# Small six-axis robot arm for the bench

**Who needs it**
- Small workshops, schools and kiosk builders that move light parts and have no robot engineer.
- Dealers sell, install and repair it. They work with hand tools at the customer's site.

**What it must do**
- Carry 3 kg, gripper included, at the tool flange and at any reach.
- Set parts down at bench level, tool pointing straight down, 400 mm from the arm's vertical axis.
- Turn at least 300° about that axis.
- Move every joint at 130°/s or faster.
- Return to a taught point within ±0.1 mm.

**Safety**
- If power fails, the arm holds its pose.
- If a joint runs on at full speed with 3 kg, the arm stops itself. Nothing may be damaged beyond small parts that a dealer can renew on site.
- People stand close by: no open drive parts and no cables outside the arm.

**Size and place**
- Bolted upright to a level bench, in dry rooms.
- Foot within a 230 mm circle.
- 25 kg at most.

**What it connects to**
- Grippers: ISO 9409-1-50-4-M6 (four M6 on a 50 mm circle).
- Our controller box: 36 V, 18 A steady and 40 A for two seconds, 360 W on average over a cycle. It also gives 24 V at up to 2 A, a stop line and a CAN bus.

**Volume and making**
- 200 arms a year.
- We are a small machine builder. One fitter assembles each arm with hand tools and a small arbor press.
- Tools for formed parts must open in two halves, without slides.

**Service**
- A dealer can change any motor without sending the arm back.

---

## How long the links must be

The flange stands 84 mm beyond the wrist centre, and the shoulder axis J2 is 320 mm above the bench. With the tool pointing down at bench level, the wrist centre lies 320 − 84 = 236 mm below J2. To work 400 mm out, the two links must span √(400² + 236²) = 464 mm. I take 244 mm for the upper arm and 266 mm from elbow to wrist, with a 23 mm offset at J3. Together they span 511 mm, which gives 453 mm at bench level.

Stretched out level, the flange is 595 mm from J2. That is the worst case for torque. The payload gives 3 × 9.81 × 0.595 = 17.5 N m. About 10.5 kg of arm, centred some 0.30 m out, adds 31 N m. J2 must therefore hold about 48 N m continuously.

## Gearing without backlash

A planetary gearhead with 3 arcminutes of play would let the flange move 0.5 mm at 595 mm, five times the repeatability allowed. All six joints get strain wave reducers with crossed roller output bearings.

J2 has a 200 W servo, which gives 0.64 N m at 3000 rpm. At 100:1, with 75 % for the reducer and 97 % for the belt, that makes 46 N m, which is too little. At 120:1 it makes 56 N m, of which the reducer allows 52. The servo's 3600 rpm still gives 180°/s, and I rate the joint at 176°/s.

J3 needs about 21 N m. A size 17 unit at 120:1 with a 100 W servo is rated at 23.5 N m and 148°/s.

## Forks, with the motors lying across

J2, J3 and J5 are forks. The reducer sits in the far side, and a 45 × 58 mm ball bearing on a hollow trunnion supports the near side. A one-sided joint would be simpler, but it would leave no quiet, hollow side for the cable. The bearing slides on its trunnion, so only the reducer locates the link sideways.

A motor in line with J2's reducer is the obvious drive. The reducer's back is 54 mm from the middle and the braked servo is 112 mm long, so it would end at 166 mm, while the base has a radius of 79.5 mm. Instead the motor lies across the dome below the joint and drives through a 1:1 toothed belt. Slotted plates give 3 mm of belt adjustment. J3 and J5 repeat the layout.

J5's cover screws stand 38 mm from its axis, and their bosses reach in to 34.2 mm. A 73 mm reducer flange needs 36.5 mm, so J5 takes a flat unit, 55 mm across.

## The slim elbow, and the tool axis

J4 turns the forearm inside a neck 84 mm across. Its 73 mm reducer leaves 5.5 mm all round, so a belt can't pass beside it. A complete 50 W servo in line would be 99 mm long, but J3's axis is only 92 mm behind the reducer. A frameless 50 mm motor fits, with a thin brake, a ring encoder and its own drive board. Its hollow shaft lets the cable through the middle.

J6 has a 30 W servo keyed straight into a 50:1 reducer. No cable crosses it.

## Turning the base nearly full circle

A hollow reducer hangs under a deck in the base, with a 100 W servo beside it. Two 5 mm stop pins at 60 mm radius, one fixed and one turning, meet at 180 − 4.8 = 175.2°. That allows ±175° of travel. Rubber on a fixed stop would use up part of this angle, so the turning pin stands in a steel slider between two urethane tubes inside the hub, and gives way only after contact. At full stretch the arm's inertia is about 2.4 kg m², so the blow is ½ × 2.4 × 3.07² = 11 J. I estimate 15 mm of give at 1.7 kN.

## Soft ends for the other joints

In J2, J3 and J5 a hardened pin runs in a curved groove between two buffers, and meets them 0.2° past the range. J4 has a small slider in a separate ring. The buffers are milled from TPU sheet. J2's give 9 mm, which is 12° at the pin's radius of 44 mm, and the arm meets the shoulder at about 133°. J2's range therefore ends at 115°, which leaves 6° to spare. A range up to 130° would leave room only for a hard acetal buffer, and the blow would put about 250 N m through a reducer good for some 190. Setting down at 400 mm takes about 95°, and at 453 mm 115°.

Spring brakes hold J2 to J5. J1, which carries no weight on a level bench, and J6 have no brake.

## Cast links, moulded skins, turned pieces

A billet for the upper arm would be about 350 × 125 × 100 mm and weigh 12 kg, most of it chips. The six links are sand cast in A356 with 1° of draft, then machined where reducers, bearings and plates sit. Fork webs are 7 mm thick.

Six ABS covers from four moulds hide belts and motors. Their walls are 2.5 mm, and their screws sit in notches open to the edge, so each tool opens in two halves. The wrist's rear cap is printed in PA12.

Hubs, caps, trunnions, housings and the tool flange are turned from 6061, and the fast shafts from C45. Motor plates are laser cut. Steel cable brackets are cut, bent and zinc plated. Acetal sleeves line the cable's passages.

Each output's register centres its link. On every joint but J2 a diamond pin also sets its angle; J2's eight M6 screws leave no room for one.

## Current and cable

All drives at their ratings draw 3.3 + 6.5 + 3.3 + 1.6 + 1.6 + 1.0 = 17.3 A. At peak they draw 39.7 A. An inlet board in the base holds the main fuse and a smaller one for J4 to J6.

One harness runs from drive to drive, 6 mm thick as far as J3 and 4 mm beyond. It rises through J1, crosses the forks through the trunnions and passes through J4's shaft. The finished plugs fit through every sleeve, so nothing is crimped inside the arm. Ties hold it on both sides of each joint from J1 to J5.

## Building and servicing

The fitter works upwards from the base: J1 reducer, hub and shoulder, then upper arm, elbow, forearm and wrist. At J2, J3 and J5 the link slides into its fork, the reducer enters from outside, and the output screws are tightened through the support bearing's bore. The J4 drive is built and plugged on the bench, then pushed into the elbow.

With the covers off, a dealer reaches the motors and belts of J2, J3 and J5. Without its belt or motor a joint has no brake, so each dealer gets an adjustable prop with the first arm, and sets it under the wrist before loosening either. This prop isn't in the model yet. J1 is reached through the bottom plate, with the arm unbolted and laid down, J4 after the wrist, J5's motor and the forearm are taken off, and J6 from the front, once its plug and tie post are out through J5's near side and the tool flange and the ring behind it are off. A 4 mm pin finds the zeros of J2, J3 and J5; marks across the seams serve J1, J4 and J6.

## Check against the brief

- **3 kg at any reach:** not shown yet. The drives give 52 N m against about 48 at J2 and 23.5 against about 21 at J3, but the arm's own weight in these sums is an estimate. The reserve is thin: a load centred more than about 80 mm beyond the flange uses up J3's, and the brake that J6 needs still comes off both. Both torques have to be worked out again from weighed parts, with that brake included.
- **400 mm at bench level:** met, 453 mm.
- **300° of turn:** met, 350°.
- **130°/s:** met; the slowest joint makes 148°/s.
- **±0.1 mm:** to be tested.
- **Holding pose without power:** J2 to J5 have brakes; J2's must hold 48 / 120 = 0.4 N m at the motor, to be tested. Missed at J1, which coasts on if it is turning, and at J6, where an off-centre load can swing down. Both need spring brakes; what these add to the base's height, the wrist's length, the torque on J2 and J3 and the 24 V load has to be worked out.
- **Runaway joint:** to be tested at J1 to J5. J2's TPU buffers take the blow at 4.3 kN where acetal would take it at 12, so I estimate 250 × 4.3 / 12 = 90 N m in a reducer good for some 190. Missed at J6, which has no stop: it tears no cable of the arm's, but could wind up a gripper's. It needs a stop with a slider like J4's, at the cost of a few degrees.
- **No open drive parts or outside cables:** met for the arm itself. A gripper's own lead has to run outside, since no cable passes J6. Will the buyer accept that, with people close by?
- **Foot within 230 mm:** met, 206 mm.
- **25 kg:** met at an estimated 22 kg, to be weighed.
- **Tool flange:** met for the screws, the pin, the 31.5 mm recess and the 63 mm rim. The flange tapers to 68 mm, and a gripper that centres on the outside wouldn't fit that, so the last 8 mm are turned down to 63. Gripper screws should reach no more than 15 mm into it; at 17 mm they touch the fixed part of the reducer behind.
- **Supply:** to be tested. The 36 V sums come to 17.3 of 18 A and 39.7 of 40 A, but they assume 85 % efficiency in motors and drives, and the margin is too thin to rely on. The 24 V load and the 360 W average are open too: the four brakes take 1.1 of the 2 A, to which the drives' logic must be added, and all drives at their ratings take 17.3 × 36 = 623 W, so the average has to be worked out over a real cycle. The stop line and the CAN bus are met; both reach all six drives.
- **Two-part tools, hand assembly:** met for the tools. The stop pins of J2, J3 and J5 are pressed in with the link already in its fork, where the arbor press can't reach; whether a hand clamp is enough is to be tested.
- **Motors changed on site:** met for J1, and for J2, J3 and J5 once the prop is designed. J4's stator and magnets are glued in, so its whole drive unit is exchanged. At J6 the reducer must be opened and sealed again. Whether a dealer can do these two jobs at the customer's site has to be tried.

One more limit remains. With the forearm hanging, the wrist would meet the bench before J2 reaches its end, so the controller watches J2 and J3 together. A J2 or J3 that runs on gets past that, and with the forearm folded to 40° from the upper arm the wrist would strike the base. J3's range therefore ends at 85°. Its buffer gives 7 mm, or 10°, so the stop keeps the forearm 75° away and the wrist clears the base. Setting down at 400 mm takes about 126°. A runaway low over the bench can still strike that, and what the blow does to the arm is to be tested; whether a gripper turned inward can still strike the base has to be checked.

The model that follows has no brakes at J1 and J6 and no stop at J6 yet. All three hold up its release.

design.py (build123d, millimetres) builds the pieces and their assembly, and ends with product, the parts list, where each made piece names the folder of its shop programs. Its other words: bodies: what moves as one, the first standing still; joins: how the copies of a body hold; joints: a tree, each at 0 in the pose drawn; couples: gears, screws, belts and cables; cables: drawn only; order: each copy with the way it comes from, and how far; show: about six seconds of the product at work; stands: false if it is held, hung or bolted down; mounted: what a wall, door or bench holds; in_place: wound, tied or threaded where it sits; yearly: how many are made in a year; spec: the ratings, loads, sizes and flows of such a product; drives: what moves each axis; tools: tool points with their payload; unit: two parts of one bought reducer or screw. Part 1 of 4:

FILE: design.py
"""Six-axis desktop robot arm, 3 kg payload."""
import math
from collections import namedtuple
from functools import cache

from build123d import *


# ------------------------------------------------------------------ axes
J2_HEIGHT, ARM_LENGTH, ELBOW_OFFSET = 320, 244, 23
NECK_LENGTH, FOREARM_LENGTH, TOOL_LENGTH = 100, 166, 84  # J3 to the J4 seam, seam to J5, J5 to the flange
J2_POSE, J3_POSE, J4_POSE = -14, 0, -8  # from the upper arm upright and the forearm level
RANGES = {"J1": (-175, 175), "J2": (-50, 115), "J3": (-120, 5), "J4": (-175, 175), "J5": (-120, 120), "J6": (-180, 180)}
SEAM_HEIGHT, SEAM_GAP, FORK_GAP = 167, 1.5, 2
DRAFT = math.tan(math.radians(1))
EDGE_BREAK = 0.3  # on the cut edges of the castings that a hand meets

# ------------------------------------------------------------------ skin
# An outline runs anticlockwise round circles (x, z, radius, radius of the arc to the next: 0 straight, negative hollow).
FOOT_R, FOOT_T, FOOT_EDGE, BASE_R, BASE_FOOT_R, BLEND = 103, 12, 2, 79.5, 82, 3
BASE_TOP, DOME_FOOT = SEAM_HEIGHT - SEAM_GAP / 2, SEAM_HEIGHT + SEAM_GAP / 2
PAD_X, PAD_W, PAD_TOP, PAD_CORNER = -84, 62, 68, 9
DOME = [(BASE_R, DOME_FOOT), (78.3, 184), (76, 197), (73, 208), (65, 224), (52, 236), (30, 244.5), (0, 247)]
SADDLE_HALF, SADDLE_TOP, SADDLE_CORNER = 38, 249, 13  # the ridge over the J2 motor, between the cheeks
ARM_HALF, ARM_SIDE, CHEEK_OUT, PRONG_OUT, WRIST_HALF = 35, 50, 61, 54, 39
CHEEK_IN, ELBOW_HALF, PRONG_IN = ARM_HALF + FORK_GAP, ARM_HALF - FORK_GAP, WRIST_HALF + FORK_GAP
CHEEK = [(0, J2_HEIGHT, 56.5, 0), (-198.8, 262, -150, 0), (0, 150, 50.3, 0), (198.8, 262, -150, 0)]
CHEEK_COVER = [(0, J2_HEIGHT, 55, 0), (-247, 250, -200, 0), (0, 150, 48.5, 0), (247, 250, -200, 0)]
ARM_BACK_R, ARM_FRONT_R, BOSS_FRONT_R, FORK_R, HUB_R, ARM_EDGE = 530, -208, -220, 51, 55.5, 4
J3_MOTOR_AT = (-23.5, 108)
ARM = [(0, ARM_LENGTH, FORK_R, ARM_BACK_R), (0, 0, HUB_R, ARM_FRONT_R)]
ARM_BOSS = [(0, ARM_LENGTH, FORK_R + 0.4, ARM_BACK_R), (*J3_MOTOR_AT, 45.2, BOSS_FRONT_R)]
ARM_CROTCH = [(-80, 138), (-24, 146), (32, 138)]
NECK_R, ELBOW_R, ELBOW_RELIEF = 42, 51, (56, 80)
PRONG_R, PRONG_BACK, PRONG_CORNER, CROTCH_X, CROTCH_BEVEL = 43, 25, 39, 98, 14
PRONG = [(FOREARM_LENGTH, 0, PRONG_R, 0), *((PRONG_BACK + PRONG_CORNER, s * (PRONG_R - PRONG_CORNER), PRONG_CORNER, 0) for s in (1, -1))]
WRIST_R, WRIST_BACK, WRIST_FRONT, RING_R, RING_T = 42, -32, 52, 39, 9
WRIST_NOSE = [(41.5, 0), (41.5, 28), (41, 40), (RING_R + 0.5, WRIST_FRONT)]
# Rows along a link: x, half width, bottom, top, fullness (2 is an ellipse).
ELBOW_ROWS = [(-50.9, 12, -2.7, 2.7, 3), (-50.2, 21, -8.9, 8.9, 3.3), (-47.9, 29, -17.4, 17.4, 3.8), (-42.8, 33.5, -27.8, 27.8, 5), (-34.8, 34.3, -37.3, 37.5, 6.5), (-24, 34.3, -45, 45.7, 7.5),
              (-12, 34.3, -49.5, 51.8, 8), (0, 34.3, -51, 55.5, 8), (14, 34.2, -50.5, 59, 7.5), (28, 34, -48, 61.5, 6.5), (42, 33.6, -43.5, 63.3, 5.2), (55, 33.4, -37, 64.5, 4),
              (66, 34.4, -30, 65, 3), (75, 37.6, -23.8, 65, 2.35), (83, 40.7, -20.2, 65, 2.06), (90, 41.9, -19.1, 65, 2), (96, 42, -19, 65, 2), (102, 42, -19, 65, 2)]
FLARE_ROWS = [(-4, 42, -42, 42, 2), (3, 42, -42, 42, 2), (10, 42, -42, 42, 2), (17, 42.6, -42, 42, 2), (24, 46.6, -42, 42, 2.2), (31, 51.2, -42, 42, 2.7),
              (38, 52.5, -42, 42, 3.3), (45, 52.6, -42, 42, 3.9), (52, 52.4, -41.9, 41.9, 4.3), (59, 52, -41.7, 41.7, 4.5), (66, 51.5, -41.4, 41.4, 4.5)]
# Crowns of the covers: inset from the outline, height above the rim.
COVER_WALL, COVER_THREAD, NOTCH_RUN = 2.5, 8, 14
SHOULDER_CROWN = [(0, 0), (0.6, 2.6), (3, 5), (8, 8.2), (15, 11.8), (23, 14.8), (31, 16.8), (38, 18), (44, 18.5)]
ARM_CROWN = [(0, 0), (0.4, 5), (1.9, 10), (4.8, 15), (9.3, 19.2), (15, 22.4), (22, 24.6), (30, 25.7), (39, 26)]
FOREARM_CROWN = [(0, 0), (0.3, 4.5), (1.5, 9), (3.8, 13.2), (7.5, 16.8), (12.5, 19.5), (18.5, 21.2), (25.5, 22.2), (33, 22.5)]
SHOULDER_SCREWS = [(-50.3, J2_HEIGHT), (50.3, J2_HEIGHT), (-39.5, 173), (39.5, 173)]
ARM_SCREWS = [(-36.3, 272.5), (36.3, 215.5), (16.4, 105), (-63.8, 105)]
FOREARM_SCREWS = [(x, z) for x in (70.5, FOREARM_LENGTH) for z in (38, -38)]
COVER_SEAT, SHOULDER_SEAT, COVER_RECESS, COVER_BOSS = 6.5, 2.5, 6.2, 7.6  # heights of the screw seats; diameters
GATE_RIB, SHOULDER_GATE, ARM_GATE, FOREARM_GATE = 1.5, (41, 250), (-58.5, 176), (117, 36)  # a rib inside each cover takes its gate, over the link's pocket
FOOT_HOLES = [(x, y) for x in (60, -60) for y in (70, -70)]
FOOT_HOLE_D, FOOT_SINK_D, FOOT_SINK = 9, 15, 4
MARK_W, MARK_L, MARK_DEPTH = 2, 5, 0.8  # zero marks
PANEL_W, PANEL_H, PANEL_CORNER, PANEL_T, PANEL_Z, PANEL_SINK, PANEL_PLAY = 50, 48, 6, 2, 41, 3, 0.3
POWER_SOCKET_Z, STOP_SOCKET_Z, EARTH_Z = 40.5, 57.5, 22
PANEL_SCREWS = [(y, z) for y in (21, -21) for z in (22, 60)]
TOOL_D = (74, 68)

# ------------------------------------------------------------------ bought units
CLEARANCE = {2: 2.4, 2.5: 2.9, 3: 3.4, 4: 4.5, 5: 5.5, 6: 6.6}
PITCH = {2: 0.4, 2.5: 0.45, 3: 0.5, 4: 0.7, 5: 0.8, 6: 1}
HEAD_D = {2: 3.8, 2.5: 4.5, 3: 5.5, 4: 7, 5: 8.5, 6: 10}
SLIP, BOND, END_PLAY, FLOAT, LEAD_IN = 0.03, 0.02, 0.2, 0.5, 0.5  # play of a pilot, of a sliding or bonded seat, along a fast shaft and beside a support bearing; chamfer
GRIP, PIN_GRIP, LINER_GRIP, BARB = 0.011, 0.02, 0.08, 0.3  # interference of a bearing in steel, of a pin and of a liner; a liner's barb
SHAFT_GRIP = 0.006  # k5 under a cap's bearing; it takes 0.005 of the bearing's play, which is 0.011 at least
WARM_GRIP, MOST_GRIP = 0.0006, 0.027  # what an aluminium seat gains on a steel ring from 20 to 80 deg C, for each millimetre across; what a C3 bearing's play allows
B623, B688, B6801, B6704, B6809 = (3, 10, 4), (8, 16, 5), (12, 21, 5), (20, 27, 4), (45, 58, 7)  # bore, outside, width

# Strain wave units. Their z runs from the flange's front face to the input side; the output face lies at -reach.
# They are ordered with these input and centre bores, and with a dowel hole in the output; J2's eight M6 leave no room for one.
Gear = namedtuple("Gear", "flange thick pilot reach circle screw output out_circle out_screw out_count rear cup centre shaft ratio")
J1_GEAR = Gear(93, 10, 72, 28, 82, 5, 56, 42, 5, 8, 56, 50.8, 21, 21, 100)
J2_GEAR = Gear(93, 10, 72, 28, 82, 5, 45, 32, 6, 8, 56, 50.8, 21, 12, 120)
J3_GEAR = Gear(79, 8, 63, 29, 71, 4, 38, 27, 5, 6, 48, 43.2, 16, 8, 120)
J4_GEAR = Gear(73, 7, 56, 27, 65, 4, 44, 34, 4, 6, 38, 35.6, 26, 20, 80)
J5_GEAR = Gear(55, 6, 42.5, 18, 49, 3, 31, 24, 3, 6, 38, 35.6, 16, 8, 80)
J6_GEAR = Gear(73, 7, 56, 27, 65, 4, 31, 23, 4, 6, 38, 35.6, 11, 8, 50)
REGISTER, OUTPUT_T, OUTPUT_THREAD, DOWEL_D, DOWEL_L = 1.5, 10, 9, 3, 8
DIAMOND_SHANK, DIAMOND_D, DIAMOND_LAND, DIAMOND_ANGLE = 2.5, 2.96, 1, 60  # an output's dowel: its shank, its head across the two lands, their width, degrees between the flanks
DIAMOND_END_PLAY = 0.3  # from its head to the floor of the reducer's hole
KEYS = {8: (2, 1.2, 8), 12: (4, 2.5, 10), 14: (5, 3, 10), 20: (2, 1.2, 8)}  # DIN 6885 keys by shaft: width, depth of the seat, length; the hollow 20 takes the key of the 8
KEY_END, CAM_FRONT = 1.5, -6  # from a pulley's key to the shaft's end; z of the face of the J4 and J6 cams' hubs

# Integrated servos. Their z runs from the flange's face along the shaft.
Servo = namedtuple("Servo", "square pilot circle screw shaft reach motor brake drive")
J1_SERVO = Servo(40, 30, 46, 4, 8, 20, 54, 0, 26)
J2_SERVO = Servo(60, 50, 70, 5, 14, 30, 56, 28, 28)
J3_SERVO = Servo(40, 30, 46, 4, 8, 25, 54, 28, 26)
J5_SERVO = Servo(40, 30, 46, 4, 8, 23, 49, 24, 26)
J6_SERVO = Servo(40, 30, 46, 3, 8, 18, 28, 0, 38)
SERVO_PILOT_H, SERVO_THREAD, SOCKET_SIDE, SOCKET_STEPS, J5_SOCKETS, J6_SOCKET = 2.5, 8, -7, (17, 6), [(6, -8), (6, 8)], 4

# nose: its section; out, depth: how far the plug stands out of its socket and goes into it; header: height on a board; latch: its reach from the middle, and its width
Connector = namedtuple("Connector", "nose out header depth latch", defaults=(6, None))
TRUNK_PLUG = Connector((7, 15), 8, 10)  # Micro-Fit+ 3.0, 2 x 5; the board has the plain Micro-Fit's land pattern
BRANCH_PLUG = Connector((5, 7), 6, 10, latch=(5.85, 5.2))  # Nano-Fit 2.5, 2 x 3
SUPPLY_PLUG, SIGNAL_PLUG = Connector((6.4, 14), 9, 15), Connector((3, 10.4), 3, 6.5)  # XT60; JST PH, 1 x 5
MOTOR_PLUG = Connector((1.8, 8.4), 2.1, 6, 4.4)  # JST EH, 1 x 3
ENCODER_PLUG, BRAKE_PLUG = Connector((2.2, 6.6), 3.1, 4.2, 2.6), Connector((2.2, 4.1), 3.1, 4.2, 2.6)  # JST GH, 1 x 4 and 1 x 2
SUPPLY_PITCH, SUPPLY_PIN_D = 7.2, 4.5

Pulley = namedtuple("Pulley", "teeth width screw")  # HTD 3M
J1_PULLEY, J2_PULLEY, SMALL_PULLEY = Pulley(40, 9, 3), Pulley(30, 12, 4), Pulley(24, 9, 3)
BELT_PITCH, BELT_BACK, PULLEY_RIM = 3, 1.3, 1.5

# ------------------------------------------------------------------ belt-driven forks J2, J3, J5
WALL, WEB, RIM, POCKET_CORNER, CORE_R, PLATE_THREAD = 5.5, 7, 5, 4.2, 3, 10
Plate = namedtuple("Plate", "length width thick slots")
BIG_PLATE, SMALL_PLATE, SLOT_TRAVEL = Plate(64, 86, 5, (22, 37.5)), Plate(44, 64, 4, (12, 26.5)), 3
CHEEK_POCKET_W = BIG_PLATE.width + 3
# axis, motor: x and z in the fork; floor: y of the fork's pockets; half: half width of the link inside; wall: under the output screws
# bracket: from the axis or the cable's coil; tie: along and across from the motor; master: angle of the mastering pin
Fork = namedtuple("Fork", "joint gear servo pulley plate bearing axis motor floor half wall bracket tie master")
J2 = Fork("J2", J2_GEAR, J2_SERVO, J2_PULLEY, BIG_PLATE, B6801, (0, J2_HEIGHT), (0, 210.5), CHEEK_IN + WEB, ARM_HALF, 9, 37, (22, 37), 300)
J3 = Fork("J3", J3_GEAR, J3_SERVO, SMALL_PULLEY, SMALL_PLATE, B688, (0, ARM_LENGTH), J3_MOTOR_AT, ARM_HALF + WEB, ELBOW_HALF, 8, 52, (30, 30), 240)
J5 = Fork("J5", J5_GEAR, J5_SERVO, SMALL_PULLEY, SMALL_PLATE, B688, (FOREARM_LENGTH, 0), (69, 0), PRONG_IN + WEB, WRIST_HALF, 5, 55, None, 240)
FORKS = (J2, J3, J5)
CAP_FLANGE, CAP_WEB, CAP_HEIGHT, PULLEY_GAP = 3, 4.5, 7.5, 8  # above the reducer's flange
O_RING, O_GROOVE = 1, (1.5, 0.75)
TRUNNION_D, TRUNNION_T, TRUNNION_PILOT, TRUNNION_BORE, TRUNNION_CIRCLE, SLEEVE_BORE, SHOULDER_BORE = 64, 3, 48, 38, 56, 33, 53
# A hardened pin stands at radius and angle from the joint's axis, and runs in a groove of the link that turns, between two buffers.
# buffer: the length of each; width: a buffer's, which leaves it room to bulge
# At full speed with the payload, J2's buffers give 9 mm at 4.3 kN, J3's 7 mm at 1.7 kN and J5's 2.4 mm at 0.9 kN.
# Forward, J2's range leaves its buffer these 12 degrees and 6 more before the arm meets the shoulder. J3's keeps the forearm 75 degrees from the upper arm with the buffer pressed, so that the wrist clears the base.
Stop = namedtuple("Stop", "radius angle pin length groove depth buffer width")
STOPS = {"J2": Stop(44, 90, 12, 35, 13, 10, 35, 11), "J3": Stop(41, 90, 8, 22, 9, 6, 25, 7), "J5": Stop(28, 15, 6, 12, 6.5, 4, 8, 5)}
STOP_WALL, STOP_CLEAR, STOP_PAST = 4.5, 0.5, 0.2  # round a pin and under its groove; from its tip to the groove's floor; degrees from the range's end to the buffer
BUFFER_HEAD, BUFFER_GRIP, BUFFER_BLEND = 1.5, 0.1, 2  # a buffer's round head is so much wider than the groove, and is pressed into its seat
MASTER_CIRCLE, MASTER_D, MASTER_DEPTH = 72, 4, 6  # a pin through the near web finds the link's hole at the joint's zero
IDLER_AT, IDLER_Z, IDLER_D, IDLER_W = (117.5, -14.8), 16.5, 19, 7
BRACKET_W, BRACKET_T, BRACKET_FOOT, BRACKET_TOP, BRACKET_TONGUE, BRACKET_CORNER = 18, 1.2, 11.5, 15, 13, 3
BRACKET_SCREWS = [(-7, 4.5), (-7, -4.5)]
BRACKET_TIE, BRACKET_BRIDGE, BRACKET_SLOT = 8.5, 4, (3, 2)  # along the tongue, a tie goes through two closed slots and round the bridge between them
J4_BRACKET_X = 42.3  # in the forearm, behind the J5 servo
TIE_EYE, TIE_SEAT = (-6, 7), 2  # a tie's loop, along the cable and above the floor from its screw; under the screw's head
TRUNK_D, BRANCH_D = 6, 4  # the harness up to the J3 servo, and beyond
J5_COIL = [(11, -26), (26, -11), (26, 11), (11, 26), (-26, 26), (-26, 0)]  # corners of the harness's loose turn round J5's axis
STRAP_W, STRAP_T, STRAP_AT, POST_OFFSET = 2.5, 1, 10.5, 7.5  # a tie that holds the harness to a post: behind the plug; the post, beside the plug
SPACER_HEX, SPACER_STUD, J4_POST_L, J6_POST_L = 4.5, 5, 32, 22  # M2.5 spacers and posts
POST_D, POST_HEAD, POST_NECK, POST_RELIEF, POST_SLOT = 6, 3, (3, 3), (1.9, 1.2), (1, 1.2)  # neck and relief: diameter, length; slot: width, depth

# ------------------------------------------------------------------ base and J1
DECK_Z, DECK_T, DECK_SEAT_D, BASE_WALL = 122, 10, 122, 6
FLOOR_TOP, HUB_FLANGE_Z, HUB_FLOOR_Z, HUB_D, HUB_SPIGOT, HUB_SCREW_R, ACCESS_D = 177, 152.5, 158, 140, 84, 54, 10
HUB_SCREWS = [(HUB_SCREW_R * math.cos(math.radians(a)), HUB_SCREW_R * math.sin(math.radians(a))) for a in range(-120, 121, 48)]
HUB_DOWEL, PIN_R, PIN_D, PIN_BOSS, PIN_BOSS_TOP = (0, -HUB_SCREW_R), 60, 5, 16, 145.5
BASE_PIN, HUB_PIN = (127.5, 24), (147.2, 20)  # J1's stop pins: lower end, length
# The hub's pin stands in a slider between two buffers, in a curved pocket that the shoulder closes. A buffer takes 12 J in 15 mm, at 1.7 kN.
SLIDER, BUFFER_D, BUFFER_BORE, BUFFER_L, BUFFER_START = (10, 20, 12), 12, 5, 42, 10  # degrees from the slider's middle
BUFFER_POCKET, PIN_SLOT, POCKET_FLOOR_Z = (BUFFER_D, 49.5), (6, 20), DOME_FOOT - SLIDER[2] - 0.3  # width, degrees each way
J1_SEAL, J1_SEAL_SINK = (HUB_D, 150, 6), 5  # bore, outside, width
J1_TUBE, J1_SHAFT_D, J1_SHAFT_OUT, J1_FLAT = (20, 18, 88), 28, 18, 13.5  # tube: outside, bore, lower end
J1_MOTOR_X, POST_L, J1_PLATE_T, J1_PULLEY_Z = 48, 30, 5, 96
J1_POSTS = [(-10, 37), (-10, -37)]  # from the motor's axis
J1_PLATE = [(-22, 44), (4, 44), (4, 30), (21, 21)]
TENSIONER_BAR, TENSIONER_T, TENSIONER_ENDS, TENSIONER_LUG = 10, 3, (-20, 5), -15  # along the belt, from the plate's screw
TIE_POST_AT, TIE_POST_L = (-6, -54), 70
BOTTOM_D, BOTTOM_T, BOTTOM_RECESS, BOTTOM_CIRCLE = 170, 3, 5, 159
PANEL_WINDOW, PANEL_WINDOW_Z, PAD_DEPTH = (34, 35), 46, 14
PCB_T, INLET_BOARD, INLET_X, INLET_STANDOFF = 1.6, (38, 80), -43, 30
INLET_SCREWS = [(3, 35), (3, -35), (-11, 0)]
INLET_HEADERS = [(6, 0, 0), (-11, 14, 0), (7, -16, 90), (7, 16, 90)]  # x, y, turn: supply, stop, J1, trunk
SUPPLY_PINS, FUSE_AT, FUSE_PEG_D = [(INLET_HEADERS[0][0], s * SUPPLY_PITCH / 2) for s in (1, -1)], (-8, -15), 2.4

# ------------------------------------------------------------------ J4 and J6, along the reducers' z
J4_FLANGE_X, SHIELD_T, HOUSING_FLANGE, HOUSING_D, HOUSING_END, HOUSING_FLOOR = 99, 3, 4, 56, 37.5, 5.5
STATOR_D, STATOR_BORE, STATOR_Z, MAGNET_D, MAGNET_Z = 50, 30, (15, 31), 29, (17, 29)
ROTOR_BODY_D, ROTOR_BORE, ROTOR_Z, J4_TUBE = 22, 15, (-22, 53), (14, 11.5, 62)
CIRCLIP, SHAFT_SEAL_W = (19, 24, 1.2, 1.3), 4  # DIN 471, 20: groove, outside, thickness, width of the groove
BRAKE_D, BRAKE_T, BRAKE_HUB, BRAKE_DISC, BRAKE_NOTCH, BRAKE_CIRCLE, BRAKE_ANGLE = 50, 11, 25, 36, 6, 44, 42
BRAKE_END = HOUSING_END + BRAKE_T
ENCODER_D, ENCODER_T, ENCODER_SCREWS = 29, 4.5, [(19, 7.5), (19, -7.5)]
DRIVE_BOARD_D, DRIVE_BOARD_W, DRIVE_BOARD_HOLE, DRIVE_STANDOFF = 55, 46, 16, 20
DRIVE_SCREWS = [(-21, -7.5), (11, -19.5), (11, 19.5)]  # the first two carry the harness's tie posts
DRIVE_HEADERS = [(DRIVE_SCREWS[0][0] + POST_OFFSET, DRIVE_SCREWS[0][1], 0), (DRIVE_SCREWS[1][0], DRIVE_SCREWS[1][1] + POST_OFFSET, 90)]  # from J3, to J5; their latches face away from the posts
# start, z: where a lead leaves its unit; rim: where it passes the board; header: x, y, turn, on the side that J3's hub leaves free; wires: their number, diameter and pitch in the plug
Lead = namedtuple("Lead", "start z rim header wires colour")
MOTOR_LEAD = Lead((-22, 0.5), STATOR_Z[1], (-26, 0), (-16.5, 0, 270), (3, 1.1, 2.5), "orange")
ENCODER_LEAD = Lead((23.5, -3), BRAKE_END + ENCODER_T, (23.5, -3), (18, -3, 0), (4, 0.8, 1.25), "blue")
BRAKE_LEAD = Lead((18, -15), BRAKE_END, (19.5, -17), (19.5, -11.5, 270), (2, 0.8, 1.25), "white")
LEADS, MOTOR_LEAD_HOLE, LEAD_NOTCH, LEAD_SLACK = (MOTOR_LEAD, ENCODER_LEAD, BRAKE_LEAD), 3.8, (8, 5), 3
J4_SEAL_SEAT, J4_SEAL_DEPTH, J4_SEAL_LIP, SEAL_SQUEEZE = 77, 2, 80, 0.4
FOREARM_WALL, FOREARM_SEAT_D, CROTCH_HOLE = 10, 42, 44
# J4's stop pin stands in the reducer's flange and meets the blade of a slider. This lies between two buffers in a ring that is screwed into the forearm.
# At full speed a buffer takes the 1.8 J of rotor and forearm in 4 mm, at 0.8 kN.
J4_PIN_R, J4_PIN_TIP, J4_PIN_SHANK = 32.5, (3, 3), (5, 11)  # diameter, length
STOP_RING_D, STOP_RING_BORE, STOP_RING_X, STOP_RING_T, STOP_RING_WALL, STOP_RING_SINK = 75, 57, 7, 9, 2.7, (6, 3.5)
STOP_RING_SCREWS, STOP_RING_DOWEL = (90, 150, 210, 270), 180  # degrees from the slider
J4_TRACK_R, J4_TRACK_W, J4_SLOT, J4_SLIDER_PLAY = 33, 6, (4.4, 16), 0.3  # slot: width, degrees each way
J4_SLIDER_T, J4_SLIDER_ARC, J4_ROOT_ARC, J4_BLADE, J4_BUFFER = 6, 17, 3, (2.4, 3), (4.5, 25)  # arcs: degrees each way; blade: thickness, height; buffer: width, length
J6_FLANGE_X, ADAPTER_T, ADAPTER_SINK, RING_SINK_D, RING_SINK, TOOL_WEB = 43, 8, (6, 3.5), 7.5, 4.5, 4
J4_SEAT_X, J6_SEAT_X, SEAT_THREAD = J4_FLANGE_X - J4_GEAR.thick - SHIELD_T - HOUSING_FLANGE, J6_FLANGE_X - J6_GEAR.thick - CAP_FLANGE, 9.5
TOOL_RIM, TOOL_RIM_L, TOOL_RECESS, TOOL_CIRCLE, TOOL_PIN, TOOL_PIN_DEPTH = 63, 8, 31.5, 50, 6, 8  # ISO 9409-1-50-4-M6
WRIST_WINDOW, WRIST_CAP, WRIST_CAP_T = 45, (70, 52, 10), 3
WRIST_CAP_SCREWS = [(29, 18), (-29, -18)]

# ------------------------------------------------------------------ shaping helpers
ACROSS = {"X": Plane.YZ, "Y": Plane.XZ, "Z": Plane.XY}


def level(axis, at):
    """The plane square to an axis; its sketch has the other two coordinates, in their order."""
    return ACROSS[axis].offset(-at if axis == "Y" else at)


def ring(count, circle, start=0, about=(0, 0)):
    return [(about[0] + circle / 2 * math.cos(a), about[1] + circle / 2 * math.sin(a)) for a in (math.radians(start + 360 * k / count) for k in range(count))]


def on_circle(radius, *angles):
    return [ring(1, 2 * radius, angle)[0] for angle in angles]


def holes(axis, spots, d, start, end, mode=Mode.SUBTRACT):
    if spots:
        with Locations(level(axis, (start + end) / 2)), Locations(*spots):
            Cylinder(d / 2, abs(end - start), mode=mode)


def window(axis, at, size, corner, start, end, turn=0, mode=Mode.SUBTRACT):
    with BuildSketch(level(axis, (start + end) / 2)) as shape, Locations(at):
        RectangleRounded(*size, corner, rotation=turn)
    extrude(shape.sketch, abs(end - start) / 2, both=True, mode=mode)


def turned(profile, axis="Z", at=(0, 0), mode=Mode.ADD):
    """Revolves corners (diameter, place along the axis, chamfer if any)."""
    plane, points = level(axis, 0), []
    corners = [Vector(c[0] / 2, -c[1] if axis == "Y" else c[1]) for c in profile]
    for k, p in enumerate(corners):
        points += [p + (corners[n % len(corners)] - p).normalized() * profile[k][2] for n in (k - 1, k + 1)] if profile[k][2:] else [p]
    face = Face(Wire.make_polygon([plane.from_local_coords((at[0] + p.X, at[1], p.Y)) for p in points]))
    revolve(face, Axis(plane.from_local_coords((*at, 0)), plane.z_dir), mode=mode)


def seat(axis, at, d, mouth, floor):
    """A bore with a lead-in at its mouth."""
    lead = math.copysign(LEAD_IN, floor - mouth)
    turned([(0, mouth), (d + 2 * LEAD_IN, mouth), (d, mouth + lead), (d, floor), (0, floor)], axis, at, Mode.SUBTRACT)


def seat_d(bearing):
    """A bearing's seat in aluminium, which still grips at 80 deg C; that of a support bearing, on a fork's cool side, at 65."""
    return bearing[1] - min(max(GRIP, round(WARM_GRIP * bearing[1], 3)), MOST_GRIP)


def curved_slot(radius, width, start, end):
    with BuildSketch() as slot:
        SlotArc(Edge.make_circle(radius, start_angle=0, end_angle=end - start), width, rotation=start)
    return slot.sketch


def flange_spots(gear, start=0, about=(0, 0)):
    return ring(6, gear.circle, start, about)


def output_spots(gear, start=0):
    return ring(gear.out_count, gear.out_circle, start + 180 / gear.out_count)


def dowel_spot(gear, start=0):
    return [] if gear is J2_GEAR else ring(1, gear.out_circle, start)


def outline(circles, grow=0):
    """The face that is wrapped round the circles, larger by grow."""
    ends = []
    for (x1, z1, r1, arc), (x2, z2, r2, _) in zip(circles, circles[1:] + circles[:1]):
        a, b = Vector(x1, z1), Vector(x2, z2)
        way, span = (b - a).normalized(), (b - a).length
        left = Vector(-way.Y, way.X)
        if arc:
            along = ((arc - r1) ** 2 - (arc - r2) ** 2 + span**2) / (2 * span)
            centre = a + way * along + left * math.copysign(math.sqrt((arc - r1) ** 2 - along**2), arc)
            leave, meet = (a - centre) / (arc - r1), (b - centre) / (arc - r2)
        else:
            leave = meet = way * ((r1 - r2) / span) - left * math.sqrt(1 - ((r1 - r2) / span) ** 2)
        ends += [(a + leave * (r1 + grow), leave, arc), (b + meet * (r2 + grow), meet, r2)]
    return Face(Wire([Edge.make_tangent_arc(p, Vector(-n.Y, n.X), q) if curved else Edge.make_line(p, q) for (p, n, curved), (q, _, _) in zip(ends, ends[1:] + ends[:1])]))


def drafted(circles, half, grow=0):
    """A slab from -half to half in Y that has the outline at its faces and foundry draft from its middle."""
    with BuildPart() as slab:
        extrude(Plane.XZ * outline(circles, grow + half * DRAFT), half, both=True, taper=1)
    return slab.part


def section(x, half, bottom, top, fullness):
    """A rounded section across X; its two halves lean in from the parting at y = 0."""
    mid, high, slope, edges = (bottom + top) / 2, (top - bottom) / 2, min(fullness - 2, 2.5) * DRAFT, []
    for way in (1, -1):
        points = []
        for k in range(13):
            s, c = math.sin(k * math.pi / 12), math.cos(k * math.pi / 12)
            reach = (abs(s) ** fullness + abs(c) ** fullness) ** (-1 / fullness)
            y = half * s * reach
            points.append(Vector(x, way * y, mid + (high - min(slope * y, high / 3)) * c * reach))
        lean = slope * min(1, high / 6)
        edges.append(Edge.make_spline(points, [Vector(0, way, -lean) * half / 3.8, Vector(0, -way, -lean) * half / 3.8], parameters=list(range(13)), scale=False))
    return Face(Wire(edges))


def crown(circles, levels, wall=0):
    """A domed cover on the plane z = 0, or with wall the room inside it."""
    faces = []
    for k, (inset, height) in enumerate(levels):
        (i0, h0), (i1, h1) = levels[max(k - 1, 0)], levels[min(k + 1, len(levels) - 1)]
        slope = math.atan2(i1 - i0, h1 - h0)
        faces.append(Pos(0, 0, height - wall * (math.sin(slope) if k else 1)) * outline(circles, -inset - wall * math.cos(slope)))
    return Solid.make_loft([f.outer_wire() for f in faces])


# ------------------------------------------------------------------ the links' outer bodies; stock is left on faces that are machined
@cache
def base_skin(stock=0):
    with BuildPart() as skin:
        with BuildSketch(Plane.XZ) as side:
            Polygon((0, -stock), (FOOT_R, -stock), (FOOT_R, FOOT_T), (BASE_FOOT_R, FOOT_T), (BASE_R, BASE_TOP + stock), (0, BASE_TOP + stock), align=None)
            fillet(side.vertices().sort_by_distance((FOOT_R, FOOT_T))[0], FOOT_EDGE)
        revolve(axis=Axis.Z)
        with BuildSketch(Plane((PAD_X - 1.5 * stock, 0, 0), (0, 1, 0), (1, 0, -stock / 100))) as pad:
            Polygon((-PAD_W / 2, FOOT_T / 2), (PAD_W / 2, FOOT_T / 2), (PAD_W / 2 - 1.2, PAD_TOP), (1.2 - PAD_W / 2, PAD_TOP), align=None)
            fillet(pad.vertices().group_by(Axis.Y)[-1], PAD_CORNER)
        extrude(amount=20)
        fillet([e for e in skin.edges() if abs(e.center().Z - FOOT_T) < 0.01 and e.length < 600 or e.geom_type not in (GeomType.LINE, GeomType.CIRCLE)], BLEND)
    return skin.part


@cache
def shoulder_skin(stock=0):
    with BuildPart() as skin:
        add(drafted(CHEEK, BASE_R + 6, (CHEEK_OUT - BASE_R - 6) * DRAFT))
        Box(200, 2 * CHEEK_IN, 1000, mode=Mode.SUBTRACT)
        split(bisect_by=level("Z", DOME_FOOT - 40))
        with BuildSketch(Plane.XZ):
            with BuildLine():
                Spline(DOME, tangents=[(-0.05, 1), (-1, 0)])
                Polyline(DOME[-1], (0, DOME_FOOT - 50), (BASE_R + 2.5, DOME_FOOT - 50), DOME[0])
            make_face()
        revolve(axis=Axis.Z)
        fillet(skin.edges(Select.NEW), BLEND)
        split(bisect_by=level("Z", DOME_FOOT - 2 * stock))
        Box(200, 2 * (CHEEK_OUT + stock), 1000, mode=Mode.INTERSECT)
        window("Y", (0, SADDLE_TOP - 20), (2 * SADDLE_HALF, 40), SADDLE_CORNER, -CHEEK_IN - 1, CHEEK_IN + 1, mode=Mode.ADD)
    return skin.part


def arm_gap():
    """The room between the upper arm's prongs."""
    with BuildPart() as gap:
        with BuildSketch(Plane.XZ):
            with BuildLine():
                ThreePointArc(ARM_CROTCH)
                Polyline(ARM_CROTCH[2], (70, ARM_CROTCH[2][1]), (70, 320), (-80, 320), ARM_CROTCH[0])
            make_face()
        extrude(amount=ARM_HALF, both=True)
    return gap.part


@cache
def arm_skin(stock=0):
    with BuildPart() as skin:
        add(drafted(ARM, ARM_HALF))
        fillet([e for e in skin.edges() if abs(e.center().Y) > ARM_HALF - 0.1], ARM_EDGE)
        add(drafted(ARM_BOSS, ARM_SIDE + stock, 0.3 - stock * DRAFT))
        add(arm_gap(), mode=Mode.SUBTRACT)
    return skin.part


@cache
def elbow_skin(stock=0):
    with BuildPart() as skin:
        loft([section(*row) for row in ELBOW_ROWS])
        split(bisect_by=Plane.YZ.offset(NECK_LENGTH - SEAM_GAP / 2 + stock), keep=Keep.BOTTOM)
        with BuildSketch():  # relief for the upper arm's prongs
            with BuildLine():
                start, end = (ELBOW_RELIEF[0], ELBOW_HALF), (ELBOW_RELIEF[1], NECK_R + 3)
                TangentArc(start, end, tangent=(1, 0))
                Polyline(end, (0, end[1]), (0, ELBOW_HALF), start)
            make_face()
            mirror(about=Plane.XZ)
        revolve(axis=Axis.Y, mode=Mode.SUBTRACT)
    return skin.part


def forearm_gap():
    """The room between the forearm's prongs; the crotch is bevelled above and below."""
    with BuildPart() as gap:
        half = [(CROTCH_X, PRONG_R - CROTCH_BEVEL), (CROTCH_X - 2 * CROTCH_BEVEL, PRONG_R + CROTCH_BEVEL), (2 * FOREARM_LENGTH, PRONG_R + CROTCH_BEVEL)]
        with BuildSketch(Plane.XZ):
            Polygon(*half[::-1], *[(x, -z) for x, z in half], align=None)
        extrude(amount=PRONG_IN, both=True)
        fillet([e for e in gap.edges().filter_by(Plane.XZ) if e.center().X < CROTCH_X + 1], 5)
    return gap.part


@cache
def forearm_skin(stock=0):
    with BuildPart() as skin:
        loft([section(*row) for row in FLARE_ROWS])
        split(bisect_by=Plane.YZ.offset(SEAM_GAP / 2 - 1.5 * stock))
        add(drafted(PRONG, PRONG_OUT + stock, 0.2 - stock * DRAFT))
        add(forearm_gap(), mode=Mode.SUBTRACT)
    return skin.part


@cache
def wrist_skin(stock=0):
    with BuildPart() as skin:
        with BuildSketch() as barrel:
            Polygon((0, -WRIST_HALF), (WRIST_R, -WRIST_HALF), (WRIST_R + WRIST_HALF * DRAFT, 0), (WRIST_R, WRIST_HALF), (0, WRIST_HALF), align=None)
            fillet(barrel.vertices().group_by(Axis.X)[1], 2)
        revolve(axis=Axis.Y)
        with BuildSketch():
            with BuildLine():
                Spline([(x, r) for r, x in WRIST_NOSE[1:-1]] + [(WRIST_FRONT + stock, WRIST_NOSE[-1][0] - stock / 6)], tangents=[(1, 0), (6, -1)])
                Polyline(WRIST_NOSE[1][::-1], WRIST_NOSE[0][::-1], (0, 0), (WRIST_FRONT + stock, 0), (WRIST_FRONT + stock, WRIST_NOSE[-1][0] - stock / 6))
            make_face()
        revolve(axis=Axis.X)
        Box(200, 2 * WRIST_HALF, 200, mode=Mode.INTERSECT)
        split(bisect_by=Plane.YZ.offset(WRIST_BACK - stock))
    return skin.part


# ------------------------------------------------------------------ what the forks and the links between them share
def belt_angle(fork):
    """The way from the motor to the joint, in the side view."""
    return math.degrees(math.atan2(fork.axis[1] - fork.motor[1], fork.axis[0] - fork.motor[0]))


def by_motor(fork, along, across):
    """A place in the side view."""
    p = Vector(along, -across).rotate(Axis.Z, belt_angle(fork))
    return fork.motor[0] + p.X, fork.motor[1] + p.Y


def plate_spots(fork):
    return [by_motor(fork, a * fork.plate.slots[0], b * fork.plate.slots[1]) for a in (1, -1) for b in (1, -1)]


def bracket_place(fork):
    """On the near pocket's floor, between the motor's plug and the joint; x points along the cable."""
    aim = Vector(fork.axis) + Vector(J5_COIL[0] if fork is J5 else (0, 0))
    plug = Vector(by_motor(fork, *J5_SOCKETS[1]) if fork is J5 else by_motor(fork, fork.servo.square / 2 + TRUNK_PLUG.out, SOCKET_SIDE))
    way = (aim - plug).normalized()
    at = aim - way * fork.bracket
    return Location(Plane((at.X, -fork.floor, at.Y), (way.X, 0, way.Y), (0, -1, 0)))


def bracket_spots(fork):
    return [(p.X, p.Z) for p in ((bracket_place(fork) * Pos(*s)).position for s in BRACKET_SCREWS)]


def j4_bracket_spots():
    return [(J4_BRACKET_X + x, z) for x, z in BRACKET_SCREWS]


def stop_spot(fork):
    stop = STOPS[fork.joint]
    return ring(1, 2 * stop.radius, stop.angle, fork.axis)[0]


def stop_boss(fork):
    return STOPS[fork.joint].pin + 2 * STOP_WALL


def stop_side(fork):
    """J5's pin stands in the far web, since the wrist's near side has no room beside its bearing."""
    return 1 if fork is J5 else -1


def master_spot(fork, axis=(0, 0)):
    return ring(1, MASTER_CIRCLE, fork.master, axis)


def tie_spots(fork):
    return [by_motor(fork, *fork.tie)] if fork.tie else []


def output_face(fork):
    return fork.floor - fork.gear.reach


def pocket(circles, screws):
    """The outline inside a fork's rim, round the bosses of the cover screws."""
    with BuildSketch() as shape:
        add(outline(circles, -RIM - POCKET_CORNER))
        with Locations(*screws):
            Circle(COVER_BOSS / 2 + POCKET_CORNER, mode=Mode.SUBTRACT)
        offset(amount=POCKET_CORNER)
    return shape.sketch


def cheek_pocket():
    with BuildSketch() as shape:
        with Locations(J2.axis):
            Circle(J2_GEAR.flange / 2 + 0.8)
        with Locations((0, FLOOR_TOP)):
            Rectangle(CHEEK_POCKET_W, J2_HEIGHT - FLOOR_TOP, align=(Align.CENTER, Align.MIN))
        fillet(shape.vertices().group_by(Axis.Y)[0], POCKET_CORNER + 1)
    return shape.sketch


def near_pocket(fork, shape):
    """On the cable's side a boss stands out from the rim, to hold the stop pin over its whole length."""
    if stop_side(fork) > 0:
        return shape
    with BuildSketch() as near:
        add(shape)
        with Locations(stop_spot(fork)):
            add(Rot(0, 0, 90) * Face(Wire.make_circle(stop_boss(fork) / 2)), mode=Mode.SUBTRACT)  # its seam lies in the rim
        fillet(near.vertices().sort_by_distance(Vector(stop_spot(fork)) + Vector(0, stop_boss(fork)))[:2], POCKET_CORNER + 1)
    return near.sketch


def fork_features(fork, shape, face, screws):
    """Pockets in both sides; the reducer's seat and the motor plate's threads in the far one, the trunnion's in the near one."""
    inner = fork.floor - WEB
    for s, side in ((1, shape), (-1, near_pocket(fork, shape))):
        extrude(level("Y", s * fork.floor) * side, face + 1 - fork.floor, dir=(0, s, 0), mode=Mode.SUBTRACT)
        holes("Y", screws, 3, s * face, s * (face - COVER_THREAD))
    seat("Y", fork.axis, fork.gear.pilot, fork.floor, inner - 1)
    holes("Y", flange_spots(fork.gear, 0, fork.axis), fork.gear.screw, fork.floor, inner)
    holes("Y", plate_spots(fork), 4, fork.floor, fork.floor - PLATE_THREAD)
    seat("Y", fork.axis, TRUNNION_PILOT, -fork.floor, 1 - inner)
    holes("Y", ring(4, TRUNNION_CIRCLE, 45, fork.axis) + bracket_spots(fork), 3, -fork.floor, 1 - inner)
    holes("Y", tie_spots(fork), 3, -fork.floor, COVER_THREAD - fork.floor)
    holes("Y", master_spot(fork, fork.axis), MASTER_D, -fork.floor, 1 - inner)
    holes("Y", [stop_spot(fork)], STOPS[fork.joint].pin - PIN_GRIP, stop_side(fork) * face, stop_side(fork) * inner)


def buffer_arc(radius, pin, length):
    """Degrees from the middle of what strikes a buffer to the middle of the buffer's head."""
    return math.degrees((pin / 2 + length) / radius)


def strike_angles(joint):
    """Where the pin stands in the link when it meets the buffers."""
    return [STOPS[joint].angle + end + way * STOP_PAST for end, way in zip(RANGES[joint], (-1, 1))]


def groove_ends(joint):
    stop = STOPS[joint]
    return [angle + way * buffer_arc(stop.radius, stop.pin, stop.buffer) for angle, way in zip(strike_angles(joint), (-1, 1))]


def stop_groove(joint):
    return curved_slot(STOPS[joint].radius, STOPS[joint].groove, *groove_ends(joint))


def buffer_seats(joint):
    return on_circle(STOPS[joint].radius, *groove_ends(joint))


def hub_features(fork):
    """The far side takes the reducer's output, the near side the support bearing and the mastering pin."""
    gear, face, centre = fork.gear, output_face(fork), (0, 0)
    holes("Y", [centre], gear.pilot + 2, fork.half + 1, face + REGISTER)
    seat("Y", centre, gear.output, face + REGISTER, face)
    holes("Y", [centre], gear.centre - 3, face, face - 1)
    holes("Y", [centre], gear.out_circle + HEAD_D[gear.out_screw] + 4, face - fork.wall, -fork.half)
    holes("Y", output_spots(gear), CLEARANCE[gear.out_screw], face, face - fork.wall)
    holes("Y", dowel_spot(gear), DIAMOND_SHANK - PIN_GRIP, face, face - fork.wall)
    seat("Y", centre, seat_d(B6809), -fork.half, B6809[2] - fork.half)
    holes("Y", [centre], SHOULDER_BORE, -fork.half, 15 - fork.half)
    holes("Y", master_spot(fork), MASTER_D, -fork.half, MASTER_DEPTH - fork.half)
    stop, side = STOPS[fork.joint], stop_side(fork) * fork.half
    extrude(level("Y", side) * stop_groove(fork.joint), stop.depth, both=True, mode=Mode.SUBTRACT)
    holes("Y", buffer_seats(fork.joint), stop.groove + BUFFER_HEAD, side - stop.depth, side + stop.depth)


def mark_shape(axis, spot):
    """A mark lies across its seam."""
    with BuildSketch() as mark, Locations(spot):
        SlotOverall(2 * MARK_L, MARK_W, rotation=90 * (axis == "X"))
    return mark.sketch


def zero_mark(axis, spot, skin):
    extrude(level(axis, skin) * mark_shape(axis, spot), MARK_DEPTH, both=True, mode=Mode.SUBTRACT)


# ------------------------------------------------------------------ the cored rooms of the castings
@cache
def base_rooms():
    """Below and above the deck."""
    with BuildPart() as rooms:
        low, high = 2 * (BASE_FOOT_R - BASE_WALL), 2 * (BASE_R - BASE_WALL)
        turned([(0, -10), (low, -10), (low - 2, DECK_Z - 1.5, 4), (0, DECK_Z - 1.5)])
        turned([(0, DECK_Z + DECK_T), (high, DECK_Z + DECK_T, 4), (high, BASE_TOP + 10), (0, BASE_TOP + 10)])
        with BuildSketch(level("Z", DECK_Z + DECK_T)), Locations((PIN_R + PIN_BOSS / 2, 0)):  # the boss of the stop pin
            SlotCenterToCenter(PIN_BOSS, PIN_BOSS)
        extrude(amount=PIN_BOSS_TOP - DECK_Z - DECK_T, mode=Mode.SUBTRACT)
    return rooms.part


@cache
def shoulder_room():
    with BuildPart() as room:
        with BuildSketch(Plane.XZ):
            with BuildLine():
                inside = [(73, FLOOR_TOP), (70.5, 196), (67.5, 207), (60, 220), (49, 229.5), (28, 238), (0, 241.5)]
                Spline(inside, tangents=[(-0.1, 1), (-1, 0)])
                Polyline(inside[-1], (0, FLOOR_TOP), inside[0])
            make_face()
        revolve(axis=Axis.Z)
        for s in (1, -1):  # beside the cheeks' pockets it reaches on into the dome's corners, which keeps the walls even
            window("Z", (0, s * (CHEEK_IN + BASE_R / 2)), (CHEEK_POCKET_W + 2 * WALL, BASE_R), WALL, FLOOR_TOP, J2_HEIGHT)
        fillet([e for e in room.edges() if e.geom_type != GeomType.LINE and abs(e.center().Y) > 1 and e.center().Z > FLOOR_TOP + 1], CORE_R)
        Box(200, 2 * (J2.floor + 2), 1000, mode=Mode.INTERSECT)
        top = SADDLE_TOP - WALL
        window("Y", (0, (FLOOR_TOP + top) / 2), (2 * SADDLE_HALF - 2 * WALL, top - FLOOR_TOP), 6, -J2.floor - 3, J2.floor + 3, mode=Mode.ADD)
        window("Y", (30, FLOOR_TOP + 24), (25, 48), 6, -J2.floor - 3, -20, mode=Mode.ADD)  # for the cable
    return room.part


@cache
def arm_room():
    with BuildPart() as room:
        extrude(Plane.XZ * outline(ARM, -WALL), ARM_HALF - WALL, both=True)
        fillet(room.edges().filter_by(Plane.XZ), CORE_R)
        holes("Y", [(0, 0)], 2 * HUB_R, output_face(J2) - J2.wall - 1.5, ARM_HALF)
        holes("Y", [(0, 0)], 2 * HUB_R, -ARM_HALF, STOPS["J2"].depth + STOP_WALL - ARM_HALF)
        extrude(Plane.XZ * outline(ARM_BOSS, -WALL - 2), ARM_HALF, both=True)
        split(bisect_by=Plane.XY.offset(ARM_CROTCH[1][1] - 11), keep=Keep.BOTTOM)
        window("Y", J3.motor, (46, 44), 4, 0, J3.floor + 3, belt_angle(J3), Mode.ADD)
        window("Y", by_motor(J3, 0, 6), (46, 57), 6, -J3.floor - 3, 0, belt_angle(J3), Mode.ADD)
    return room.part


@cache
def elbow_room():
    with BuildPart() as room:
        with BuildSketch(Plane.XZ):
            add(outline([(0, 0, ELBOW_R - 8, 0), (48, ELBOW_OFFSET, 30, 0)]))
        extrude(amount=ELBOW_HALF - 9, both=True)
        fillet(room.edges().filter_by(Plane.XZ), CORE_R)
        holes("Y", [(0, 0)], J3_GEAR.pilot + 12, output_face(J3) - J3.wall - 1.5, ELBOW_HALF)
        turned([(0, 44), (46, 44), (58, 52), (58, 71), (0, 71)], "X", (0, ELBOW_OFFSET))
    return room.part


@cache
def forearm_room():
    with BuildPart() as room:
        extrude(Plane.XZ * outline(PRONG, -WALL - 2), PRONG_IN, both=True)
        split(bisect_by=Plane.YZ.offset(forearm_seat() + 1.5))
        split(bisect_by=Plane.YZ.offset(CROTCH_X - WALL), keep=Keep.BOTTOM)
        for s in (1, -1):
            split(bisect_by=Plane((CROTCH_X, 0, s * (PRONG_R - CROTCH_BEVEL)), z_dir=(1, 0, s)).offset(-WALL), keep=Keep.BOTTOM)
        for s in (1, -1):
            window("Y", (J5.motor[0] - 3, 0), (51, 44), 4, 0, s * (J5.floor + 3), mode=Mode.ADD)
        holes("X", [(0, 0)], CROTCH_HOLE, J5.motor[0], CROTCH_X + 1, Mode.ADD)
    return room.part


@cache
def wrist_room():
    with BuildPart() as room:
        far = output_face(J5) - J5.wall - 1.5
        holes("Y", [(0, 0)], 2 * (WRIST_R - 6), -25, far, Mode.ADD)
        fillet(room.edges().filter_by(Plane.XZ), CORE_R)
        split(bisect_by=Plane.YZ.offset(WRIST_BACK + 6))
        split(bisect_by=Plane.YZ.offset(22), keep=Keep.BOTTOM)
        window("X", (0, 0), (WRIST_WINDOW, WRIST_WINDOW), 8, WRIST_BACK - 5, 28, mode=Mode.ADD)
    return room.part

def forearm_seat():
    """The forearm's x under the heads of the J4 output screws."""
    return J4_FLANGE_X - NECK_LENGTH + J4_GEAR.reach + FOREARM_WALL


def stop_ring_spots(*angles):
    """In the forearm, the slider lies opposite the stop pin."""
    return on_circle(J4_TRACK_R, *(angle + 180 for angle in angles))


# ------------------------------------------------------------------ the links
def make_base():
    with BuildPart() as base:
        add(base_skin())
        add(base_rooms(), mode=Mode.SUBTRACT)
        holes("Z", FOOT_HOLES, FOOT_HOLE_D, 0, FOOT_T)
        holes("Z", FOOT_HOLES, FOOT_SINK_D, FOOT_T - FOOT_SINK, FOOT_T + BLEND)
        # bottom plate and J1's seats
        holes("Z", [(0, 0)], BOTTOM_D + 1, 0, BOTTOM_RECESS)
        holes("Z", ring(6, BOTTOM_CIRCLE, 30), 3, BOTTOM_RECESS, BOTTOM_RECESS + COVER_THREAD)
        holes("Z", [(0, 0)], DECK_SEAT_D, DECK_Z - 3, DECK_Z)
        seat("Z", (0, 0), J1_GEAR.pilot, DECK_Z, DECK_Z + DECK_T)
        holes("Z", flange_spots(J1_GEAR, 30), J1_GEAR.screw, DECK_Z, DECK_Z + DECK_T)
        holes("Z", [(J1_MOTOR_X + x, y) for x, y in J1_POSTS], 4, DECK_Z, DECK_Z + DECK_T)
        holes("Z", [*inlet_spots(), TIE_POST_AT], 3, DECK_Z, DECK_Z + DECK_T)
        holes("Z", HUB_SCREWS, ACCESS_D, DECK_Z, DECK_Z + DECK_T)
        holes("Z", [(PIN_R, 0)], PIN_D - PIN_GRIP, DECK_Z - 2, PIN_BOSS_TOP)
        seat("Z", (0, 0), J1_SEAL[1], BASE_TOP, BASE_TOP - J1_SEAL_SINK)
        zero_mark("X", (0, SEAM_HEIGHT), -BASE_R)  # at the back
        # connector housing
        window("X", (0, PANEL_Z), (PANEL_W + 2 * PANEL_PLAY, PANEL_H + 2 * PANEL_PLAY), PANEL_CORNER + PANEL_PLAY, PAD_X, PAD_X + PANEL_SINK)
        window("X", (0, PANEL_WINDOW_Z), PANEL_WINDOW, POCKET_CORNER, PAD_X, PAD_X + PAD_DEPTH)
        holes("X", PANEL_SCREWS, 3, PAD_X, PAD_X + PAD_DEPTH)
        holes("X", [(0, EARTH_Z)], 4, PAD_X, PAD_X + PAD_DEPTH)
    return base.part


def make_shoulder():
    with BuildPart() as shoulder:
        add(shoulder_skin())
        add(shoulder_room(), mode=Mode.SUBTRACT)
        fork_features(J2, cheek_pocket(), CHEEK_OUT, SHOULDER_SCREWS)
        # seat on the J1 hub
        seat("Z", (0, 0), HUB_SPIGOT, DOME_FOOT, FLOOR_TOP)
        holes("Z", HUB_SCREWS, 5, DOME_FOOT, FLOOR_TOP)
        holes("Z", [HUB_DOWEL], 4, DOME_FOOT, FLOOR_TOP)
        zero_mark("X", (0, SEAM_HEIGHT), -BASE_R)  # at the back
    return shoulder.part


def make_upper_arm():
    with BuildPart() as arm:
        add(arm_skin())
        add(arm_room(), mode=Mode.SUBTRACT)
        fork_features(J3, pocket(ARM_BOSS, ARM_SCREWS), ARM_SIDE, ARM_SCREWS)
        hub_features(J2)
    return arm.part


def make_elbow():
    with BuildPart() as elbow:
        add(elbow_skin())
        add(elbow_room(), mode=Mode.SUBTRACT)
        hub_features(J3)
        zero_mark("Y", (NECK_LENGTH, ELBOW_OFFSET), NECK_R)
        # seat of the J4 drive
        centre, mouth = (0, ELBOW_OFFSET), NECK_LENGTH - SEAM_GAP / 2
        holes("X", [centre], J4_SEAL_SEAT, mouth, mouth - J4_SEAL_DEPTH)
        seat("X", centre, J4_GEAR.flange, mouth - J4_SEAL_DEPTH, J4_SEAT_X)
        holes("X", [centre], HOUSING_D + 1, J4_SEAT_X, J4_SEAT_X - 15)
        holes("X", flange_spots(J4_GEAR, 30, centre), J4_GEAR.screw, J4_SEAT_X, J4_SEAT_X - SEAT_THREAD)
    return elbow.part


def make_forearm():
    with BuildPart() as forearm:
        add(forearm_skin())
        add(forearm_room(), mode=Mode.SUBTRACT)
        fork_features(J5, pocket(PRONG, FOREARM_SCREWS), PRONG_OUT, FOREARM_SCREWS)
        holes("Y", [IDLER_AT], 3, J5.floor, PRONG_IN)
        holes("Y", j4_bracket_spots(), 3, -J5.floor, -PRONG_IN)
        zero_mark("Y", (0, 0), NECK_R)
        # seat on the J4 output
        centre, face = (0, 0), forearm_seat() - FOREARM_WALL
        floor = STOP_RING_X + STOP_RING_T
        seat("X", centre, STOP_RING_D, SEAM_GAP / 2, floor)
        holes("X", stop_ring_spots(*STOP_RING_SCREWS), 3, floor, floor + SEAT_THREAD)
        holes("X", stop_ring_spots(STOP_RING_DOWEL), DOWEL_D, floor, floor + DOWEL_L / 2 + 1)
        holes("X", [centre], J4_GEAR.pilot + 2, 0, face - REGISTER)
        seat("X", centre, J4_GEAR.output, face - REGISTER, face)
        holes("X", [centre], J4_TUBE[0], face, forearm_seat() + 2)
        holes("X", output_spots(J4_GEAR, 90), CLEARANCE[J4_GEAR.out_screw], face, forearm_seat())
        holes("X", dowel_spot(J4_GEAR, 90), DIAMOND_SHANK - PIN_GRIP, face, forearm_seat())
        holes("X", [centre], FOREARM_SEAT_D, forearm_seat(), CROTCH_X)
    return forearm.part


def make_wrist():
    with BuildPart() as wrist:
        add(wrist_skin())
        add(wrist_room(), mode=Mode.SUBTRACT)
        hub_features(J5)
        # seat of the J6 drive, and the cap's threads
        seat("X", (0, 0), J6_GEAR.flange, WRIST_FRONT, J6_SEAT_X)
        holes("X", [(0, 0)], HOUSING_D + 1, J6_SEAT_X, J6_SEAT_X - 12)
        holes("X", flange_spots(J6_GEAR, 30), J6_GEAR.screw, J6_SEAT_X, J6_SEAT_X - SEAT_THREAD)
        holes("X", WRIST_CAP_SCREWS, 3, WRIST_BACK, WRIST_BACK + COVER_THREAD)
    return wrist.part


# ------------------------------------------------------------------ covers
def notch(circles, spot, width, floor, top):
    """A drafted slot from a screw or a gate out through the cover's nearest edge."""
    way = (outline(circles).outer_wire().closest_points(Vector(spot))[0] - Vector(spot)).normalized()
    with BuildSketch(Plane((*spot, top), way, (0, 0, -1))) as slot, Locations((NOTCH_RUN / 2, 0)):
        SlotCenterToCenter(NOTCH_RUN, width + 2 * (top - floor) * DRAFT)
    extrude(slot.sketch, top - floor, taper=1, mode=Mode.SUBTRACT)


def cover(circles, levels, screws, seat_height, gate, foot=None):
    """A moulded shell whose screws sit in notches at its edge; foot cuts it off straight."""
    height = levels[-1][1] + 1
    with BuildPart() as shell:
        with BuildPart(mode=Mode.PRIVATE) as room:
            add(crown(circles, levels, COVER_WALL))
            if foot:
                split(bisect_by=Plane((0, foot + COVER_WALL, 0), z_dir=(0, 1, -DRAFT)))
                fillet([e for e in room.faces().sort_by(Axis.Y)[0].edges() if e.center().Z > 0], COVER_WALL / 2)
            for spot in screws:
                notch(circles, spot, COVER_BOSS + 0.6, -5, height)
            notch(circles, gate, GATE_RIB, -1, height)
        add(crown(circles, levels))
        if foot:
            split(bisect_by=Plane((0, foot, 0), z_dir=(0, 1, -DRAFT)))
        add(room.part, mode=Mode.SUBTRACT)
        for spot in screws:
            notch(circles, spot, COVER_RECESS, seat_height, height)
        holes("Z", screws, CLEARANCE[3], 0, seat_height)
    return shell.part


def make_shoulder_cover():
    return cover(CHEEK_COVER, SHOULDER_CROWN, SHOULDER_SCREWS, SHOULDER_SEAT, SHOULDER_GATE, DOME_FOOT)


@cache
def make_near_arm_cover():
    return cover(ARM_BOSS, ARM_CROWN, ARM_SCREWS, COVER_SEAT, ARM_GATE)


def make_far_arm_cover():
    with BuildPart() as shell:
        mirror(make_near_arm_cover(), Plane.YZ)
    return shell.part


def make_forearm_cover():
    return cover(PRONG, FOREARM_CROWN, FOREARM_SCREWS, COVER_SEAT, FOREARM_GATE)


def make_wrist_cap():
    """Closes the wrist behind the J6 servo."""
    with BuildPart() as cap:
        window("Z", (0, 0), WRIST_CAP[:2], 6, 0, WRIST_CAP_T, mode=Mode.ADD)
        window("Z", (0, 0), (WRIST_WINDOW + 3, WRIST_WINDOW + 3), 9, 0, WRIST_CAP[2], mode=Mode.ADD)
        fillet(cap.edges().group_by(Axis.Z)[-1], 3)
        window("Z", (0, 0), (WRIST_WINDOW - 1, WRIST_WINDOW - 1), 7, 0, WRIST_CAP[2] - 2)
        holes("Z", [(-y, z) for y, z in WRIST_CAP_SCREWS], CLEARANCE[3], 0, WRIST_CAP_T)
    return cap.part


# ------------------------------------------------------------------ turned and milled pieces but for the ring and the tool flange
def hub_slot(width, each_way):
    return curved_slot(PIN_R, width, 180 - each_way, 180 + each_way)
